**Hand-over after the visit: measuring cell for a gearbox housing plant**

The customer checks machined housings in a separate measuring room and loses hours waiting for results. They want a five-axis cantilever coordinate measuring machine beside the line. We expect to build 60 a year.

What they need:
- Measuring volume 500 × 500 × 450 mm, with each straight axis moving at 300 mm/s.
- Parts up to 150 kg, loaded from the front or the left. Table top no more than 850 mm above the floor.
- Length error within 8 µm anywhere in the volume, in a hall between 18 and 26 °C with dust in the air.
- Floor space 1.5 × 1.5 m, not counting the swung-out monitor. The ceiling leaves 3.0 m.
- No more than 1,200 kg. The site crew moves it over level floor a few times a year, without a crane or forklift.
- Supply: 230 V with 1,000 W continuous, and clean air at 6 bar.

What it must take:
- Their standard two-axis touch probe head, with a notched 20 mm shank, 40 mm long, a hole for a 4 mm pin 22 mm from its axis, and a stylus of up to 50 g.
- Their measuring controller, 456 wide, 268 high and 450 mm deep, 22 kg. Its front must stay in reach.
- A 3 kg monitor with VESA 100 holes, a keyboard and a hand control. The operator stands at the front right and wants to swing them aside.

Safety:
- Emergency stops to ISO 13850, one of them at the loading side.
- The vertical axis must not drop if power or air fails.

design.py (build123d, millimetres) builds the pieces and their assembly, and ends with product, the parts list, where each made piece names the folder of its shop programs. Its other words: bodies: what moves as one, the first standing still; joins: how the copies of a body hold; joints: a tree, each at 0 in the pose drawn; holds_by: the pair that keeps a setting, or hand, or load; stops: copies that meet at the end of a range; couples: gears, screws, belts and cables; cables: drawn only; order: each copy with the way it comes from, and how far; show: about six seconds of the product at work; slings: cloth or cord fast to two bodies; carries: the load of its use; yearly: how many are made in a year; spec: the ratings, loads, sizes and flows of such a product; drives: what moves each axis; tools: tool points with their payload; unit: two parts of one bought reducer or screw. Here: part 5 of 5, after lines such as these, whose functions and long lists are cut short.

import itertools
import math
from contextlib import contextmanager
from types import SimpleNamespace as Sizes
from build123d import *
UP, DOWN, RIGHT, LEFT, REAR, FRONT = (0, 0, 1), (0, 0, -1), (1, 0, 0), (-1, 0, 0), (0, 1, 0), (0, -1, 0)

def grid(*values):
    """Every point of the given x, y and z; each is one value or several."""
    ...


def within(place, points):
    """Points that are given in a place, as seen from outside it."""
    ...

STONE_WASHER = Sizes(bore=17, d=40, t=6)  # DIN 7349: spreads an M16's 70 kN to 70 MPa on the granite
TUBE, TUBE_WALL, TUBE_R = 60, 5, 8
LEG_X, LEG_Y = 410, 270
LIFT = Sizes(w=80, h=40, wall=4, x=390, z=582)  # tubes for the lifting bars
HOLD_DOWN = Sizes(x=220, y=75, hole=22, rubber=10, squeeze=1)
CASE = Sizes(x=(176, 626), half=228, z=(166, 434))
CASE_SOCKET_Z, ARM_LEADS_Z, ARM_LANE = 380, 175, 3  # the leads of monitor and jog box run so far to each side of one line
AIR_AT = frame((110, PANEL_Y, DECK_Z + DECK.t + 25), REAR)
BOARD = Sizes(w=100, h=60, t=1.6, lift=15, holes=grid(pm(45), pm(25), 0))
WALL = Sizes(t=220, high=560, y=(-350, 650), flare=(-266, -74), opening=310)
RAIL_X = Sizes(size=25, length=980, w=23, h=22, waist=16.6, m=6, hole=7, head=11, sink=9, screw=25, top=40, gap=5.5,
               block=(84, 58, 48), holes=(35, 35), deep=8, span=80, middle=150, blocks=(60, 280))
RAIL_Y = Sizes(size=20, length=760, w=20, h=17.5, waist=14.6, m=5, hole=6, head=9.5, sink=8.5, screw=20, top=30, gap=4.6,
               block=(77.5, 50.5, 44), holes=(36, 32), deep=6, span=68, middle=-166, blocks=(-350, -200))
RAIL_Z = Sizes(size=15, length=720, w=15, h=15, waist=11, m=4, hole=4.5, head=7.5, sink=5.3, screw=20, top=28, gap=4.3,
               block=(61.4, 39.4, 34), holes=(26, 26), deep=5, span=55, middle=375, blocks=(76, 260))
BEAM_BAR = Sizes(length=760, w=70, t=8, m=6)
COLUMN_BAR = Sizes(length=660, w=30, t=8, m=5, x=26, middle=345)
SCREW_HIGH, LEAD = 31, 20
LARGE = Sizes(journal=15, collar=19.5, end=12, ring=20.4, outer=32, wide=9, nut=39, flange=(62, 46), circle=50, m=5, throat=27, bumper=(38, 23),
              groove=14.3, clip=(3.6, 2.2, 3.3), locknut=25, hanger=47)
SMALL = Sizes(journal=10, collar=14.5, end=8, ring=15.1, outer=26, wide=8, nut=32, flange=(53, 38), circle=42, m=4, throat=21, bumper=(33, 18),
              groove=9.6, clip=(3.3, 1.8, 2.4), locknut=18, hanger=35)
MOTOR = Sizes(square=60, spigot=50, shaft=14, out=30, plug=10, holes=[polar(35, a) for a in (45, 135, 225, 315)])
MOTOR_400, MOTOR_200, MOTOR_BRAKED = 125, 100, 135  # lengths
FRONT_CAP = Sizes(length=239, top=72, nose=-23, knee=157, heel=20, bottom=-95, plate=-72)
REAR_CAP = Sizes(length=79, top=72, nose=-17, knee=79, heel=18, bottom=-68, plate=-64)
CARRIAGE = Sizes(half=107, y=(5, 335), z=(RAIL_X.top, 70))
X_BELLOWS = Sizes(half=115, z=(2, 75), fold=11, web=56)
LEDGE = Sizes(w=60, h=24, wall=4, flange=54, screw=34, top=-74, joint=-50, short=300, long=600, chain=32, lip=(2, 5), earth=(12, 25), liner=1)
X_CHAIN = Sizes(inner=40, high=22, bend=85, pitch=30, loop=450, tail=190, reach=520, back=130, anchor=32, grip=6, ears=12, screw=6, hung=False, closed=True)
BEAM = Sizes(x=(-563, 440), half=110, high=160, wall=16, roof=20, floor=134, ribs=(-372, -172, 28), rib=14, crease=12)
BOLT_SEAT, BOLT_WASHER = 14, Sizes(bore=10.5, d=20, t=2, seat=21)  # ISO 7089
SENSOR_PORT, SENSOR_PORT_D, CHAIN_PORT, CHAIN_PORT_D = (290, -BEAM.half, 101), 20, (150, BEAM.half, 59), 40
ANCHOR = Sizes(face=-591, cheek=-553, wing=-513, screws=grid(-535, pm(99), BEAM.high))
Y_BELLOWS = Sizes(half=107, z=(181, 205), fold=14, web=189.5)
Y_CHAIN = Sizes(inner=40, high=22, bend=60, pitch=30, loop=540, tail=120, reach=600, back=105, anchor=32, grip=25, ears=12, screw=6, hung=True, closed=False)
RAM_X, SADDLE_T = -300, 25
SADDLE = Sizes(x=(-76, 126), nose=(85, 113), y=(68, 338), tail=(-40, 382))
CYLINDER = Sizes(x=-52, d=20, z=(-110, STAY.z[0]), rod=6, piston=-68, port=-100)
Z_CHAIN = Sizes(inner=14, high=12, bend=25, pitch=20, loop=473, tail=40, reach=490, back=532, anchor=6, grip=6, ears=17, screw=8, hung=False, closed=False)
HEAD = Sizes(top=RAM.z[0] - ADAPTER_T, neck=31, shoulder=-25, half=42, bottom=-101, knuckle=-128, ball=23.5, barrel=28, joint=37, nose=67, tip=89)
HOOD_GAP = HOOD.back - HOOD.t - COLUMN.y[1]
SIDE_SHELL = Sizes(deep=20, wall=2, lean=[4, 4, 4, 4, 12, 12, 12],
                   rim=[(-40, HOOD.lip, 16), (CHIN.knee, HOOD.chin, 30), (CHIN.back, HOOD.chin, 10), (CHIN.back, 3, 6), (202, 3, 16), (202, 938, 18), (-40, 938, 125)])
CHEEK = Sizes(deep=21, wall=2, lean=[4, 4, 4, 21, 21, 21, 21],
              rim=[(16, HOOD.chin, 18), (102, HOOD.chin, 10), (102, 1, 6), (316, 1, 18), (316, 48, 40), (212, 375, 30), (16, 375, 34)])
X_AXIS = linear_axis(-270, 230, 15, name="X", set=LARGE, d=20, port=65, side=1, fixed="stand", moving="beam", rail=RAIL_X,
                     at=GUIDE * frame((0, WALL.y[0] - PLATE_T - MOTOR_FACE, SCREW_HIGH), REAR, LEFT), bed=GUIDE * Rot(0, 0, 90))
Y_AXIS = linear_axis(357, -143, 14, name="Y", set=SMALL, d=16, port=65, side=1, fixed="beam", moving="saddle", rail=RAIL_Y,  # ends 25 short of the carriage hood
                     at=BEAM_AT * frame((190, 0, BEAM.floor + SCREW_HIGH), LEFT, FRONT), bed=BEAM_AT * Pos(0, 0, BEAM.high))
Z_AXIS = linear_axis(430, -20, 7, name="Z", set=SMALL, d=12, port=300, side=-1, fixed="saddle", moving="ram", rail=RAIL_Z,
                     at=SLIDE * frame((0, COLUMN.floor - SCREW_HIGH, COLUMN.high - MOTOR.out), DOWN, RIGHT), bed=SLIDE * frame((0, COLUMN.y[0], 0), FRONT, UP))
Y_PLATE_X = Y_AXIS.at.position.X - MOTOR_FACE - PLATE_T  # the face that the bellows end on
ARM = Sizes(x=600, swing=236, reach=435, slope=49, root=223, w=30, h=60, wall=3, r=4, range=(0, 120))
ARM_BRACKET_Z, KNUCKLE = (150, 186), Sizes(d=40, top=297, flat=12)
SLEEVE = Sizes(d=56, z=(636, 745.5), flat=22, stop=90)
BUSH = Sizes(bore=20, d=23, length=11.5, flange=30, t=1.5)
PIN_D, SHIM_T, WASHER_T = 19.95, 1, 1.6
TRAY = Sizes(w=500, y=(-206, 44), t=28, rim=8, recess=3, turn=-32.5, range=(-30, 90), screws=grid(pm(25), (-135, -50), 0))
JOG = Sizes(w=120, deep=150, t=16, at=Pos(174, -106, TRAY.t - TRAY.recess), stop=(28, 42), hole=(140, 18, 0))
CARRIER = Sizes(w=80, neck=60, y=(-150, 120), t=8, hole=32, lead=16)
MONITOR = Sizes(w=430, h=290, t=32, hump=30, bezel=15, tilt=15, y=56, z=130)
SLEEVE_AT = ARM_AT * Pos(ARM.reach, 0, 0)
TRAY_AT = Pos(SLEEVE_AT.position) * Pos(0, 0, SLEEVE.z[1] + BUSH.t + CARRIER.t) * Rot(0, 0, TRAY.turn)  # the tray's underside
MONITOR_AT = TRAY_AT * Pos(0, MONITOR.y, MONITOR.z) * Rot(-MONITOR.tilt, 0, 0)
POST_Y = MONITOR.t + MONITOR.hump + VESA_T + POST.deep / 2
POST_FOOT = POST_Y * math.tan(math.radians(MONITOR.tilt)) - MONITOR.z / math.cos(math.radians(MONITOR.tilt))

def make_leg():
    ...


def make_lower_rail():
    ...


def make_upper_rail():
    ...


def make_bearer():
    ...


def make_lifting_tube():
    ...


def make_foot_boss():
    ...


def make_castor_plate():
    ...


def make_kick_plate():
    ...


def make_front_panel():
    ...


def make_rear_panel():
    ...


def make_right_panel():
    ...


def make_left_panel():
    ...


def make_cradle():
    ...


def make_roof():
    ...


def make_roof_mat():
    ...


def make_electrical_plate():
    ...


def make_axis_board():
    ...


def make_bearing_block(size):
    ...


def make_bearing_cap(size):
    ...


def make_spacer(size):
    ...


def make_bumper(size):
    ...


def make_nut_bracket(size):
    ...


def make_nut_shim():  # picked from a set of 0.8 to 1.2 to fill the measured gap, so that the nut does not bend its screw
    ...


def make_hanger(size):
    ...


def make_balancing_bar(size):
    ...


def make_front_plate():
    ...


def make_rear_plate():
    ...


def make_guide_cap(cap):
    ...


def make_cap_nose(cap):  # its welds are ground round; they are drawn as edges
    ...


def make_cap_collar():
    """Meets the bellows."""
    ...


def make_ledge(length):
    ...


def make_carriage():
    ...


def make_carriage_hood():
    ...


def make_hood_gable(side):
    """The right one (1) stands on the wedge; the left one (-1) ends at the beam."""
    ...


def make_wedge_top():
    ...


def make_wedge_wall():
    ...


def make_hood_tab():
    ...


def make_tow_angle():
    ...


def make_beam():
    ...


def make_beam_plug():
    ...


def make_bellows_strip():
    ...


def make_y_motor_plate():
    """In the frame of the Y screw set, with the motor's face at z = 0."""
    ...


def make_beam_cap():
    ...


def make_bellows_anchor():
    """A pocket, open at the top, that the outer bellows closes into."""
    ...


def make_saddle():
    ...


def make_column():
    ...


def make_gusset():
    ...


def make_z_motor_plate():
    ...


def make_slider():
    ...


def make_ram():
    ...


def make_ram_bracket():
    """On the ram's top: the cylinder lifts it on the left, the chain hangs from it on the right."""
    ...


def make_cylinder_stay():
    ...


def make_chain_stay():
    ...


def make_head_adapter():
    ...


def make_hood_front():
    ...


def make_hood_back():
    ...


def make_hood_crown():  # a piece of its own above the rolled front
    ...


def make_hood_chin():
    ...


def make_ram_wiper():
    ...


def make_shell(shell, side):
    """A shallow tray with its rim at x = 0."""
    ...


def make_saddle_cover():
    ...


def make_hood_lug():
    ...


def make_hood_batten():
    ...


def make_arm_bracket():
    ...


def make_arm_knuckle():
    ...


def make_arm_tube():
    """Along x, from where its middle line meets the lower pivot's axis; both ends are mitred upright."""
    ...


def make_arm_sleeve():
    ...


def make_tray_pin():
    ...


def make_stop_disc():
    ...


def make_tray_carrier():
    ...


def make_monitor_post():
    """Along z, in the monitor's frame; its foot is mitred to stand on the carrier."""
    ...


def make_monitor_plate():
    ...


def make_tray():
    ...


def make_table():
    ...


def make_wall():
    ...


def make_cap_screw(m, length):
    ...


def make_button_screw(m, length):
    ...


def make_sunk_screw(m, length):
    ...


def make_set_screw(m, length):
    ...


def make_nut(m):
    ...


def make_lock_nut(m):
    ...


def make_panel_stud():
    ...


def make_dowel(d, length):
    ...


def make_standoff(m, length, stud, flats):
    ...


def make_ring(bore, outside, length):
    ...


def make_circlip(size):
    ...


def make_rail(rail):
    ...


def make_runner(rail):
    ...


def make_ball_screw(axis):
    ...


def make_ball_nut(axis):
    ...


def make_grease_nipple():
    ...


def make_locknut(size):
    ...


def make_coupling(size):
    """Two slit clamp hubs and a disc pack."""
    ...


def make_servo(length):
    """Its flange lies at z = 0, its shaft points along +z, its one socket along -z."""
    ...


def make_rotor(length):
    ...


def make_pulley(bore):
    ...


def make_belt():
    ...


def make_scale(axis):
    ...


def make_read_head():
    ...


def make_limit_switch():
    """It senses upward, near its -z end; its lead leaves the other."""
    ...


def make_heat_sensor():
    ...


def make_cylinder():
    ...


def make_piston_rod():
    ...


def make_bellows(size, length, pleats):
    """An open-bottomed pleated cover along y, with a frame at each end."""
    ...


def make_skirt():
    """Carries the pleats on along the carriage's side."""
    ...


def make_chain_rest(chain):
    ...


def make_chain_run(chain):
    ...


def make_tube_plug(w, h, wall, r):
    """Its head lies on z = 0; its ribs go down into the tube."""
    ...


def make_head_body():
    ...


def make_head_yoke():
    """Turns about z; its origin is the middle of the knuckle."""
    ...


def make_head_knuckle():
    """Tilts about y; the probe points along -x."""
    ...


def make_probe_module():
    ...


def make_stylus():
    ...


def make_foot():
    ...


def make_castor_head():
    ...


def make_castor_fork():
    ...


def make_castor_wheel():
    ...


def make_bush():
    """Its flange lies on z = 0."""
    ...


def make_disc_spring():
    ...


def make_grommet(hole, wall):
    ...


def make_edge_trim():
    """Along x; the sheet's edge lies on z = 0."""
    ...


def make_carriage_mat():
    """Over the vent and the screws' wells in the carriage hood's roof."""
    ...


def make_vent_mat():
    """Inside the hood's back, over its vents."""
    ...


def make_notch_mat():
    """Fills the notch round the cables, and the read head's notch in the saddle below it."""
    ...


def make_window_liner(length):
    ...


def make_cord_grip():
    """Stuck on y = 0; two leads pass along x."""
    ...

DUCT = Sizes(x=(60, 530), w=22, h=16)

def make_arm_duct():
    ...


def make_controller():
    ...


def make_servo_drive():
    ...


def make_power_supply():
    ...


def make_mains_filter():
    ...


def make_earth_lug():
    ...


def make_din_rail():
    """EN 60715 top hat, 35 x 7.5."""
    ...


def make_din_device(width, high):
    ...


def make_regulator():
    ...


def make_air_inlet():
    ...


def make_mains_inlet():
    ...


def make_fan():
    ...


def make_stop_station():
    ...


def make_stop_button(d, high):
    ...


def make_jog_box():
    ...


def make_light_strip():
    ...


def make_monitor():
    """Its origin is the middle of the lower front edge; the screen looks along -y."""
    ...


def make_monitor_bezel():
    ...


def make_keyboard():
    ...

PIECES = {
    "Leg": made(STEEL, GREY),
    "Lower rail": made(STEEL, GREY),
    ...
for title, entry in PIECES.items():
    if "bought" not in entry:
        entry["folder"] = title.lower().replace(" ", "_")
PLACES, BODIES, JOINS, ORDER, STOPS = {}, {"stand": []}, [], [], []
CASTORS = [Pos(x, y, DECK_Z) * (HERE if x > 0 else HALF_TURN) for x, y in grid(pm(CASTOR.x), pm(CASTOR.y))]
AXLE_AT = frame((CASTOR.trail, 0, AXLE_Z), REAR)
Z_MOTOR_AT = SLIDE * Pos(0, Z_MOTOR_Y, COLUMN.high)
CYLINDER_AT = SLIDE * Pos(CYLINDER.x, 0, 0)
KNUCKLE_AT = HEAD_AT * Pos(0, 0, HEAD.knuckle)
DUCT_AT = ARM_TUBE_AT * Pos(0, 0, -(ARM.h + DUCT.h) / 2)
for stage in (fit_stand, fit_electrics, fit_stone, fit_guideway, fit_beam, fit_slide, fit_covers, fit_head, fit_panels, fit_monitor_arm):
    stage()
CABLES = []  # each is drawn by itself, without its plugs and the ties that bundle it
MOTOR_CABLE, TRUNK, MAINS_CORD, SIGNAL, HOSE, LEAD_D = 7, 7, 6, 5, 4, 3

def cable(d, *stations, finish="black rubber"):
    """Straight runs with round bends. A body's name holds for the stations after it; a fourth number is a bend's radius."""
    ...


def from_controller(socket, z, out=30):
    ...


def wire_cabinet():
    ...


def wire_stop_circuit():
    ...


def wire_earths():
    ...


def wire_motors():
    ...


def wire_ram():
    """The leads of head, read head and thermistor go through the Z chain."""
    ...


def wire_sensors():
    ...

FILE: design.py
def wire_arm():
    gap, hump, (x, y, _), high = -CASE.half - 7.5, MONITOR.h / 2 + 80, JOG.hole, JOG.at.position.Z + JOG.t / 2
    monitor = within(MONITOR_AT, [*grid(0, POST_Y, (POST_FOOT - 40, hump + 25)), *grid(0, MONITOR.t + 9, (hump + 25, hump))])
    jog = within(TRAY_AT, [(-30, 145, -14), *grid(x, y, (-14, high)), (x, JOG.at.position.Y + JOG.deep / 2, high)])
    for socket, lane, end in (("monitor", -ARM_LANE, monitor), ("jog", ARM_LANE, jog)):
        start, x = from_controller(socket, ARM_LEADS_Z + lane, 20), ARM.x - 60 - lane
        low, top = DUCT.x[0] - 30 + lane, DUCT.x[1] + 21 - lane
        cable(SIGNAL, "stand", *start, *grid((start[-1][0], x), gap, start[-1][2]), (x, gap, ARM.root - 7 + lane),
              "arm", *within(DUCT_AT, [*grid(low, (-37, -lane), 0), (top, -lane, 0), *grid(top, -37, (0, 85))]), "tray", *end)


for stage in (wire_cabinet, wire_stop_circuit, wire_earths, wire_motors, wire_ram, wire_sensors, wire_arm):
    stage()


def copies(piece, shape):
    return [place * shape for place in PLACES[piece]]


if __name__ == "__main__":
    assembly = Compound(children=[
        *copies("Leg", make_leg()),  # Leg
        *copies("Lower rail", make_lower_rail()),  # Lower rail
        *copies("Upper rail", make_upper_rail()),  # Upper rail
        *copies("Bearer", make_bearer()),  # Bearer
        *copies("Lifting tube", make_lifting_tube()),  # Lifting tube
        *copies("Foot boss", make_foot_boss()),  # Foot boss
        *copies("Castor plate", make_castor_plate()),  # Castor plate
        *copies("Kick plate", make_kick_plate()),  # Kick plate
        *copies("Front panel", make_front_panel()),  # Front panel
        *copies("Rear panel", make_rear_panel()),  # Rear panel
        *copies("Right panel", make_right_panel()),  # Right panel
        *copies("Left panel", make_left_panel()),  # Left panel
        *copies("Cradle", make_cradle()),  # Cradle
        *copies("Electrical plate", make_electrical_plate()),  # Electrical plate
        *copies("Cabinet roof", make_roof()),  # Cabinet roof
        *copies("Roof mat", make_roof_mat()),  # Roof mat
        *copies("Axis board", make_axis_board()),  # Axis board
        *copies("Large bearing block", make_bearing_block(LARGE)),  # Large bearing block
        *copies("Small bearing block", make_bearing_block(SMALL)),  # Small bearing block
        *copies("Large bearing cap", make_bearing_cap(LARGE)),  # Large bearing cap
        *copies("Small bearing cap", make_bearing_cap(SMALL)),  # Small bearing cap
        *copies("Large spacer", make_spacer(LARGE)),  # Large spacer
        *copies("Small spacer", make_spacer(SMALL)),  # Small spacer
        *copies("Large bumper", make_bumper(LARGE)),  # Large bumper
        *copies("Small bumper", make_bumper(SMALL)),  # Small bumper
        *copies("Large nut bracket", make_nut_bracket(LARGE)),  # Large nut bracket
        *copies("Small nut bracket", make_nut_bracket(SMALL)),  # Small nut bracket
        *copies("Nut shim", make_nut_shim()),  # Nut shim
        *copies("Large hanger", make_hanger(LARGE)),  # Large hanger
        *copies("Small hanger", make_hanger(SMALL)),  # Small hanger
        *copies("Beam bar", make_balancing_bar(BEAM_BAR)),  # Beam bar
        *copies("Column bar", make_balancing_bar(COLUMN_BAR)),  # Column bar
        *copies("Front plate", make_front_plate()),  # Front plate
        *copies("Rear plate", make_rear_plate()),  # Rear plate
        *copies("Front cap", make_guide_cap(FRONT_CAP)),  # Front cap
        *copies("Front cap nose", make_cap_nose(FRONT_CAP)),  # Front cap nose
        *copies("Rear cap", make_guide_cap(REAR_CAP)),  # Rear cap
        *copies("Rear cap nose", make_cap_nose(REAR_CAP)),  # Rear cap nose
        *copies("Cap collar", make_cap_collar()),  # Cap collar
        *copies("Short ledge", make_ledge(LEDGE.short)),  # Short ledge
        *copies("Long ledge", make_ledge(LEDGE.long)),  # Long ledge
        *copies("Carriage", make_carriage()),  # Carriage
        *copies("Carriage hood", make_carriage_hood()),  # Carriage hood
        *copies("Right gable", make_hood_gable(1)),  # Right gable
        *copies("Left gable", make_hood_gable(-1)),  # Left gable
        *copies("Wedge top", make_wedge_top()),  # Wedge top
        *copies("Wedge wall", make_wedge_wall()),  # Wedge wall
        *copies("Hood tab", make_hood_tab()),  # Hood tab
        *copies("Tow angle", make_tow_angle()),  # Tow angle
        *copies("Beam", make_beam()),  # Beam
        *copies("Beam plug", make_beam_plug()),  # Beam plug
        *copies("Bellows strip", make_bellows_strip()),  # Bellows strip
        *copies("Y motor plate", make_y_motor_plate()),  # Y motor plate
        *copies("Beam cap", make_beam_cap()),  # Beam cap
        *copies("Bellows anchor", make_bellows_anchor()),  # Bellows anchor
        *copies("Saddle", make_saddle()),  # Saddle
        *copies("Column", make_column()),  # Column
        *copies("Gusset", make_gusset()),  # Gusset
        *copies("Z motor plate", make_z_motor_plate()),  # Z motor plate
        *copies("Slider", make_slider()),  # Slider
        *copies("Ram", make_ram()),  # Ram
        *copies("Ram bracket", make_ram_bracket()),  # Ram bracket
        *copies("Cylinder stay", make_cylinder_stay()),  # Cylinder stay
        *copies("Chain stay", make_chain_stay()),  # Chain stay
        *copies("Head adapter", make_head_adapter()),  # Head adapter
        *copies("Hood front", make_hood_front()),  # Hood front
        *copies("Hood back", make_hood_back()),  # Hood back
        *copies("Hood crown", make_hood_crown()),  # Hood crown
        *copies("Hood chin", make_hood_chin()),  # Hood chin
        *copies("Ram wiper", make_ram_wiper()),  # Ram wiper
        *copies("Right hood side", make_shell(SIDE_SHELL, 1)),  # Right hood side
        *copies("Left hood side", make_shell(SIDE_SHELL, -1)),  # Left hood side
        *copies("Right cheek", make_shell(CHEEK, 1)),  # Right cheek
        *copies("Left cheek", make_shell(CHEEK, -1)),  # Left cheek
        *copies("Saddle cover", make_saddle_cover()),  # Saddle cover
        *copies("Hood lug", make_hood_lug()),  # Hood lug
        *copies("Hood batten", make_hood_batten()),  # Hood batten
        *copies("Arm bracket", make_arm_bracket()),  # Arm bracket
        *copies("Arm knuckle", make_arm_knuckle()),  # Arm knuckle
        *copies("Arm tube", make_arm_tube()),  # Arm tube
        *copies("Arm sleeve", make_arm_sleeve()),  # Arm sleeve
        *copies("Tray pin", make_tray_pin()),  # Tray pin
        *copies("Stop disc", make_stop_disc()),  # Stop disc
        *copies("Tray carrier", make_tray_carrier()),  # Tray carrier
        *copies("Monitor post", make_monitor_post()),  # Monitor post
        *copies("Monitor plate", make_monitor_plate()),  # Monitor plate
        *copies("Tray", make_tray()),  # Tray
        *copies("Granite table", make_table()),  # Granite table
        *copies("Granite wall", make_wall()),  # Granite wall
        *copies("Levelling foot", make_foot()),  # Levelling foot
        *copies("Table mount", make_foot()),  # Table mount
        *copies("Castor head", make_castor_head()),  # Castor head
        *copies("Castor fork", make_castor_fork()),  # Castor fork
        *copies("Castor wheel", make_castor_wheel()),  # Castor wheel
        *copies("Lifting tube plug", make_tube_plug(LIFT.w, LIFT.h, LIFT.wall, TUBE_R)),  # Lifting tube plug
        *copies("Ledge plug", make_tube_plug(LEDGE.w, LEDGE.h, LEDGE.wall, 1)),  # Ledge plug
        *copies("X rail", make_rail(RAIL_X)),  # X rail
        *copies("X runner", make_runner(RAIL_X)),  # X runner
        *copies("Y rail", make_rail(RAIL_Y)),  # Y rail
        *copies("Y runner", make_runner(RAIL_Y)),  # Y runner
        *copies("Z rail", make_rail(RAIL_Z)),  # Z rail
        *copies("Z runner", make_runner(RAIL_Z)),  # Z runner
        *copies("X ball screw", make_ball_screw(X_AXIS)),  # X ball screw
        *copies("X ball nut", make_ball_nut(X_AXIS)),  # X ball nut
        *copies("Y ball screw", make_ball_screw(Y_AXIS)),  # Y ball screw
        *copies("Y ball nut", make_ball_nut(Y_AXIS)),  # Y ball nut
        *copies("Z ball screw", make_ball_screw(Z_AXIS)),  # Z ball screw
        *copies("Z ball nut", make_ball_nut(Z_AXIS)),  # Z ball nut
        *copies("Grease nipple", make_grease_nipple()),  # Grease nipple
        *copies("Bearing 7002 inner", make_ring(LARGE.journal, LARGE.ring, LARGE.wide)),  # Bearing 7002 inner
        *copies("Bearing 7002 outer", make_ring(LARGE.ring + 0.1, LARGE.outer, LARGE.wide)),  # Bearing 7002 outer
        *copies("Bearing 7000 inner", make_ring(SMALL.journal, SMALL.ring, SMALL.wide)),  # Bearing 7000 inner
        *copies("Bearing 7000 outer", make_ring(SMALL.ring + 0.1, SMALL.outer, SMALL.wide)),  # Bearing 7000 outer
        *copies("Bearing 6002 inner", make_ring(LARGE.journal, LARGE.ring, LARGE.wide)),  # Bearing 6002 inner
        *copies("Bearing 6002 outer", make_ring(LARGE.ring + 0.6, LARGE.outer, LARGE.wide)),  # Bearing 6002 outer
        *copies("Bearing 6000 inner", make_ring(SMALL.journal, SMALL.ring, SMALL.wide)),  # Bearing 6000 inner
        *copies("Bearing 6000 outer", make_ring(SMALL.ring + 0.6, SMALL.outer, SMALL.wide)),  # Bearing 6000 outer
        *copies("Large locknut", make_locknut(LARGE)),  # Large locknut
        *copies("Small locknut", make_locknut(SMALL)),  # Small locknut
        *copies("Large circlip", make_circlip(LARGE)),  # Large circlip
        *copies("Small circlip", make_circlip(SMALL)),  # Small circlip
        *copies("Large coupling", make_coupling(LARGE)),  # Large coupling
        *copies("Small coupling", make_coupling(SMALL)),  # Small coupling
        *copies("X motor", make_servo(MOTOR_400)),  # X motor
        *copies("X rotor", make_rotor(MOTOR_400)),  # X rotor
        *copies("Y motor", make_servo(MOTOR_200)),  # Y motor
        *copies("Y rotor", make_rotor(MOTOR_200)),  # Y rotor
        *copies("Z motor", make_servo(MOTOR_BRAKED)),  # Z motor
        *copies("Z rotor", make_rotor(MOTOR_BRAKED)),  # Z rotor
        *copies("Motor pulley", make_pulley(MOTOR.shaft)),  # Motor pulley
        *copies("Screw pulley", make_pulley(SMALL.end)),  # Screw pulley
        *copies("Z belt", make_belt()),  # Z belt
        *copies("X scale", make_scale(X_AXIS)),  # X scale
        *copies("Y scale", make_scale(Y_AXIS)),  # Y scale
        *copies("Z scale", make_scale(Z_AXIS)),  # Z scale
        *copies("Read head", make_read_head()),  # Read head
        *copies("Limit switch", make_limit_switch()),  # Limit switch
        *copies("Temperature sensor", make_heat_sensor()),  # Temperature sensor
        *copies("Balance cylinder", make_cylinder()),  # Balance cylinder
        *copies("Piston rod", make_piston_rod()),  # Piston rod
        *copies("Front bellows", make_bellows(X_BELLOWS, CARRIAGE.y[0] - WALL.y[0], 30)),  # Front bellows
        *copies("Rear bellows", make_bellows(X_BELLOWS, WALL.y[1] - CARRIAGE.y[1], 31)),  # Rear bellows
        *copies("Outer bellows", make_bellows(Y_BELLOWS, RAM_X + SADDLE.x[0] - ANCHOR.face, 25)),  # Outer bellows
        *copies("Inner bellows", make_bellows(Y_BELLOWS, Y_PLATE_X - RAM_X - SADDLE.x[1], 26)),  # Inner bellows
        *copies("Carriage skirt", make_skirt()),  # Carriage skirt
        *copies("X chain rest", make_chain_rest(X_CHAIN)),  # X chain rest
        *copies("X chain run", make_chain_run(X_CHAIN)),  # X chain run
        *copies("Y chain rest", make_chain_rest(Y_CHAIN)),  # Y chain rest
        *copies("Y chain run", make_chain_run(Y_CHAIN)),  # Y chain run
        *copies("Z chain rest", make_chain_rest(Z_CHAIN)),  # Z chain rest
        *copies("Z chain run", make_chain_run(Z_CHAIN)),  # Z chain run
        *copies("Head body", make_head_body()),  # Head body
        *copies("Head yoke", make_head_yoke()),  # Head yoke
        *copies("Head knuckle", make_head_knuckle()),  # Head knuckle
        *copies("Probe module", make_probe_module()),  # Probe module
        *copies("Stylus", make_stylus()),  # Stylus
        *copies("Light strip", make_light_strip()),  # Light strip
        *copies("Pivot bush", make_bush()),  # Pivot bush
        *copies("Thrust washer", make_ring(BUSH.bore + 0.1, 28, SHIM_T)),  # Thrust washer
        *copies("Disc spring", make_disc_spring()),  # Disc spring
        *copies("Large washer", make_ring(6.4, 18, WASHER_T)),  # Large washer
        *copies("Arm duct", make_arm_duct()),  # Arm duct
        *copies("Monitor", make_monitor()),  # Monitor
        *copies("Monitor bezel", make_monitor_bezel()),  # Monitor bezel
        *copies("Keyboard", make_keyboard()),  # Keyboard
        *copies("Controller", make_controller()),  # Controller
        *copies("Servo drive", make_servo_drive()),  # Servo drive
        *copies("Power supply", make_power_supply()),  # Power supply
        *copies("Mains filter", make_mains_filter()),  # Mains filter
        *copies("Earth stud", make_button_screw(4, 12)),  # Earth stud
        *copies("Panel stud", make_panel_stud()),  # Panel stud
        *copies("Earth lock washer", make_ring(4.3, 8, 0.5)),  # Earth lock washer
        *copies("Earth lug", make_earth_lug()),  # Earth lug
        *copies("Earth nut", make_nut(4)),  # Earth nut
        *copies("Grommet", make_grommet(CARRIER.lead, CARRIER.t)),  # Grommet
        *copies("Sensor grommet", make_grommet(SENSOR_PORT_D, BEAM.wall)),  # Sensor grommet
        *copies("Chain grommet", make_grommet(CHAIN_PORT_D, BEAM.wall)),  # Chain grommet
        *copies("Edge trim", make_edge_trim()),  # Edge trim
        *copies("Carriage dust mat", make_carriage_mat()),  # Carriage dust mat
        *copies("Vent dust mat", make_vent_mat()),  # Vent dust mat
        *copies("Notch dust mat", make_notch_mat()),  # Notch dust mat
        *copies("Short liner", make_window_liner(LEDGE.short)),  # Short liner
        *copies("Long liner", make_window_liner(LEDGE.long)),  # Long liner
        *copies("Cord grip", make_cord_grip()),  # Cord grip
        *copies("DIN rail", make_din_rail()),  # DIN rail
        *copies("Breaker", make_din_device(36, 76)),  # Breaker
        *copies("Terminal block", make_din_device(50, 58)),  # Terminal block
        *copies("Earth terminal", make_din_device(40, 58)),  # Earth terminal
        *copies("Supply terminal", make_din_device(40, 58)),  # Supply terminal
        *copies("Contactor", make_din_device(45, 90)),  # Contactor
        *copies("Safety relay", make_din_device(45, 110)),  # Safety relay
        *copies("Air regulator", make_regulator()),  # Air regulator
        *copies("Air inlet", make_air_inlet()),  # Air inlet
        *copies("Mains inlet", make_mains_inlet()),  # Mains inlet
        *copies("Fan", make_fan()),  # Fan
        *copies("Stop station", make_stop_station()),  # Stop station
        *copies("Stop button", make_stop_button(40, 39)),  # Stop button
        *copies("Jog box", make_jog_box()),  # Jog box
        *copies("Jog stop button", make_stop_button(30, 20)),  # Jog stop button
        *copies("Board standoff", make_standoff(3, BOARD.lift, 6, 5.5)),  # Board standoff
        *copies("Hood standoff", make_standoff(5, HOOD_GAP, 8, 10)),  # Hood standoff
        *copies("Nut M20", make_nut(20)),  # Nut M20
        *copies("Nut M16", make_nut(16)),  # Nut M16
        *copies("Nut M12", make_nut(12)),  # Nut M12
        *copies("Nut M8", make_nut(8)),  # Nut M8
        *copies("Nut M6", make_nut(6)),  # Nut M6
        *copies("Lock nut M4", make_lock_nut(4)),  # Lock nut M4
        *copies("Lock nut M3", make_lock_nut(3)),  # Lock nut M3
        *copies("Wall dowel", make_dowel(16, 60)),  # Wall dowel
        *copies("Beam dowel", make_dowel(8, 30)),  # Beam dowel
        *copies("Slide dowel", make_dowel(6, 16)),  # Slide dowel
        *copies("Head dowel", make_dowel(4, 12)),  # Head dowel
        *copies("Washer M10", make_ring(BOLT_WASHER.bore, BOLT_WASHER.d, BOLT_WASHER.t)),  # Washer M10
        *copies("Stone washer", make_ring(STONE_WASHER.bore, STONE_WASHER.d, STONE_WASHER.t)),  # Stone washer
        *copies("Rubber washer", make_ring(STONE_WASHER.bore, STONE_WASHER.d, HOLD_DOWN.rubber)),  # Rubber washer
        *copies("Button screw M3x6", make_button_screw(3, 6)),  # Button screw M3x6
        *copies("Button screw M3x8", make_button_screw(3, 8)),  # Button screw M3x8
        *copies("Button screw M3x10", make_button_screw(3, 10)),  # Button screw M3x10
        *copies("Button screw M4x6", make_button_screw(4, 6)),  # Button screw M4x6
        *copies("Button screw M4x8", make_button_screw(4, 8)),  # Button screw M4x8
        *copies("Button screw M4x10", make_button_screw(4, 10)),  # Button screw M4x10
        *copies("Button screw M4x12", make_button_screw(4, 12)),  # Button screw M4x12
        *copies("Button screw M5x8", make_button_screw(5, 8)),  # Button screw M5x8
        *copies("Button screw M5x10", make_button_screw(5, 10)),  # Button screw M5x10
        *copies("Button screw M5x12", make_button_screw(5, 12)),  # Button screw M5x12
        *copies("Button screw M6x12", make_button_screw(6, 12)),  # Button screw M6x12
        *copies("Button screw M6x16", make_button_screw(6, 16)),  # Button screw M6x16
        *copies("Button screw M8x20", make_button_screw(8, 20)),  # Button screw M8x20
        *copies("Cap screw M4x10", make_cap_screw(4, 10)),  # Cap screw M4x10
        *copies("Cap screw M4x12", make_cap_screw(4, 12)),  # Cap screw M4x12
        *copies("Cap screw M4x20", make_cap_screw(4, 20)),  # Cap screw M4x20
        *copies("Cap screw M5x16", make_cap_screw(5, 16)),  # Cap screw M5x16
        *copies("Cap screw M5x20", make_cap_screw(5, 20)),  # Cap screw M5x20
        *copies("Cap screw M5x40", make_cap_screw(5, 40)),  # Cap screw M5x40
        *copies("Cap screw M6x20", make_cap_screw(6, 20)),  # Cap screw M6x20
        *copies("Cap screw M6x25", make_cap_screw(6, 25)),  # Cap screw M6x25
        *copies("Cap screw M6x50", make_cap_screw(6, 50)),  # Cap screw M6x50
        *copies("Cap screw M8x20", make_cap_screw(8, 20)),  # Cap screw M8x20
        *copies("Cap screw M8x40", make_cap_screw(8, 40)),  # Cap screw M8x40
        *copies("Cap screw M10x35", make_cap_screw(10, 35)),  # Cap screw M10x35
        *copies("Cap screw M16x160", make_cap_screw(16, 160)),  # Cap screw M16x160
        *copies("Cap screw M16x180", make_cap_screw(16, 180)),  # Cap screw M16x180
        *copies("Set screw M5x20", make_set_screw(5, 20)),  # Set screw M5x20
        *copies("Sunk screw M3x10", make_sunk_screw(3, 10)),  # Sunk screw M3x10
        *copies("Sunk screw M5x16", make_sunk_screw(5, 16)),  # Sunk screw M5x16
        *copies("Sunk screw M6x16", make_sunk_screw(6, 16)),  # Sunk screw M6x16
    ])

AXES = (X_AXIS, Y_AXIS, Z_AXIS)
AXIS_WAYS = {"X": REAR, "Y": RIGHT, "Z": UP}
SERVO_TORQUE = {"X": 1.27, "Y": 0.64, "Z": 0.64}  # N m, rated; three times that at peak
THRUST = {name: round(torque * 2 * math.pi * 0.9 / (LEAD / 1000)) for name, torque in SERVO_TORQUE.items()}

product = {
    "name": "Cantilever coordinate measuring machine",
    "yearly": 60,
    "pieces": PIECES,
    "bodies": BODIES,
    "joins": JOINS,
    "joints": [
        *[{"name": a.name, "type": "slide", "on": a.fixed, "moves": a.moving, "at": within(a.bed, [(sum(a.rail.blocks) / 2, 0, a.rail.top)])[0],
           "axis": AXIS_WAYS[a.name], "range": a.range} for a in AXES],
        {"name": "B", "type": "hinge", "on": "ram", "moves": "yoke", "at": KNUCKLE_AT.position, "axis": UP, "range": [-180, 180]},
        {"name": "A", "type": "hinge", "on": "yoke", "moves": "probe", "at": KNUCKLE_AT.position, "axis": REAR, "range": [-90, 15]},
        *[{"name": f"{a.name} screw", "type": "hinge", "on": a.fixed, "moves": f"{a.name} screw", "at": a.at.position, "axis": AXIS_WAYS[a.name]} for a in AXES],
        {"name": "Z rotor", "type": "hinge", "on": "saddle", "moves": "Z rotor", "at": Z_MOTOR_AT.position, "axis": UP},
        {"name": "arm swing", "type": "hinge", "on": "stand", "moves": "arm", "at": (ARM.x, -LEG_Y, ARM_BRACKET_Z[1]), "axis": UP, "range": ARM.range,
         "holds_by": ["Thrust washer-1", "Pivot bush-1"]},
        {"name": "tray swivel", "type": "hinge", "on": "arm", "moves": "tray", "at": (SLEEVE_AT * Pos(0, 0, SLEEVE.z[1])).position, "axis": UP, "range": TRAY.range,
         "holds_by": ["Thrust washer-2", "Pivot bush-3"]},
        *[{"name": f"castor {k} swivel", "type": "hinge", "on": "stand", "moves": f"fork {k}", "at": (at * Pos(0, 0, -22)).position, "axis": UP} for k, at in enumerate(CASTORS, 1)],
        *[{"name": f"castor {k} wheel", "type": "hinge", "on": f"fork {k}", "moves": f"wheel {k}", "at": (at * AXLE_AT).position, "axis": REAR} for k, at in enumerate(CASTORS, 1)],
    ],
    "stops": STOPS,
    "couples": [
        *[{"follows": f"{a.name} screw", "drive": a.name, "ratio": -360 / LEAD, "between": [f"{a.name} ball screw-1", f"{a.name} ball nut-1"], "unit": True} for a in AXES],
        {"follows": "Z rotor", "drive": "Z screw", "between": ["Motor pulley-1", "Screw pulley-1"], "belt": "Z belt-1"},
    ],
    "drives": [
        *[{"joint": name, "by": [f"{name} motor-1", f"{name} rotor-1"], "rated": force, "peak": 3 * force, "speed": 300, "brake": name == "Z"} for name, force in THRUST.items()],
        {"joint": "B", "by": ["Head body-1", "Head yoke-1"], "rated": 0.45, "peak": 0.45, "speed": 360},
        {"joint": "A", "by": ["Head yoke-1", "Head knuckle-1"], "rated": 0.45, "peak": 0.45, "speed": 360},
    ],
    "tools": [{"on": "Stylus-1", "at": (KNUCKLE_AT * Pos(-HEAD.tip, 0, 0)).position, "payload_kg": 0.05}],
    # The bellows are cloth that folds between two bodies; the bumpers end the travel before they are taut
    "slings": [["Front bellows-1", "stand", "beam"], ["Rear bellows-1", "stand", "beam"], ["Outer bellows-1", "beam", "saddle"], ["Inner bellows-1", "beam", "saddle"]],

    # 230 V, 4.5 A: inlet with switch and fuse, filter, C10 breaker, terminal block; from there to the controller, the 24 V supply and the contactors.
    #   Earth goes from the terminal block to a stud of its own in the electrical plate, and to the earth terminal, which has a wire to each of
    #   the four panels, the cradle, the frame and the wall's two ledges. The motors, and with them the slides, are earthed through their hybrid cables.
    # 230 V behind the two contactors in series: three servo drives, 2.8 A rated and 8.4 A peak. One screened hybrid cable from each drive
    #   carries its motor's phases and encoder; that of Z also the brake's pair.
    # 24 V, 4.5 A, from the supply to the supply terminal: safety relay and contactor coils, fan, and through the controller the trunks and the jog box.
    # 24 V behind the two contactors: the head driver's power stage (A and B, 2 A), and the Z brake (0.3 A), which the Z drive's brake output switches.
    # 5 V, 0.2 A, from the regulator of each axis board, behind its 0.5 A resettable fuse: read heads.
    # Stand board: X limit switches, wall and table temperature. Beam board: X read head, Y limit switches, beam temperature.
    #   Column board: Y and Z read heads, Z limit switches, column and ram temperature, light strip.
    #   The sensors' leads end in JST XH plugs, the light strip's in the smaller JST PH, so that no thermistor fits its 24 V socket.
    #   Each has a screened trunk of eleven twisted pairs to the controller: a read head has three RS-422 pairs, which end in 120 ohm at the counter,
    #   and a thermistor has a pair of its own, which the controller reads against its reference resistor.
    # The head's two motors, their encoders and the probe share one lead to the head driver in the controller.
    # The stop buttons of jog box and table are in series in both channels of the safety relay; the jog box's contacts loop through the controller's
    #   jog and stop sockets. The relay's instant contact has the controller brake all five axes. After 0.15 s its delayed contacts open the drives' safe
    #   torque off and drop both contactors, so that all five motors are dead and the Z brake closes. Only the jog box's reset button arms it again,
    #   and only if the mirror contacts show both contactors open.
    # Air: inlet, precision regulator at 4 bar, hose through the X and Y chains to the balance cylinder.
    "cables": CABLES,
    "order": ORDER,
    "show": [
        {"move": {"Z": 330, "A": -90}, "seconds": 1.2},
        {"move": {"X": -220, "Y": 300}, "seconds": 1.2},
        {"move": {"Z": 60}, "seconds": 1},
        {"move": {"X": 180, "Z": 200, "B": 90, "A": 0}, "seconds": 1.4},
        {"move": {"Y": -60, "B": -150, "A": -45}, "seconds": 1.3},
        {"move": {"X": 0, "Y": 0, "Z": 0, "B": 0, "A": 0}, "seconds": 0.9},
    ],
    "carries": [{"on": ["Granite table-1"], "newtons": 1500}],
    "spec": {
        "grams": 950000,
        "size": [None, None, 2605], "volts": 230, "watts": 1000, "mates": [["Monitor plate-1", "VESA 100"]],
        "flows": [{"of": "air", "bar": 4, "in": within(AIR_AT, [(0, 0, 12)])[0], "out": within(CYLINDER_AT, [(0, 0, CYLINDER.port)])[0], "bore": 2}],
    },
}
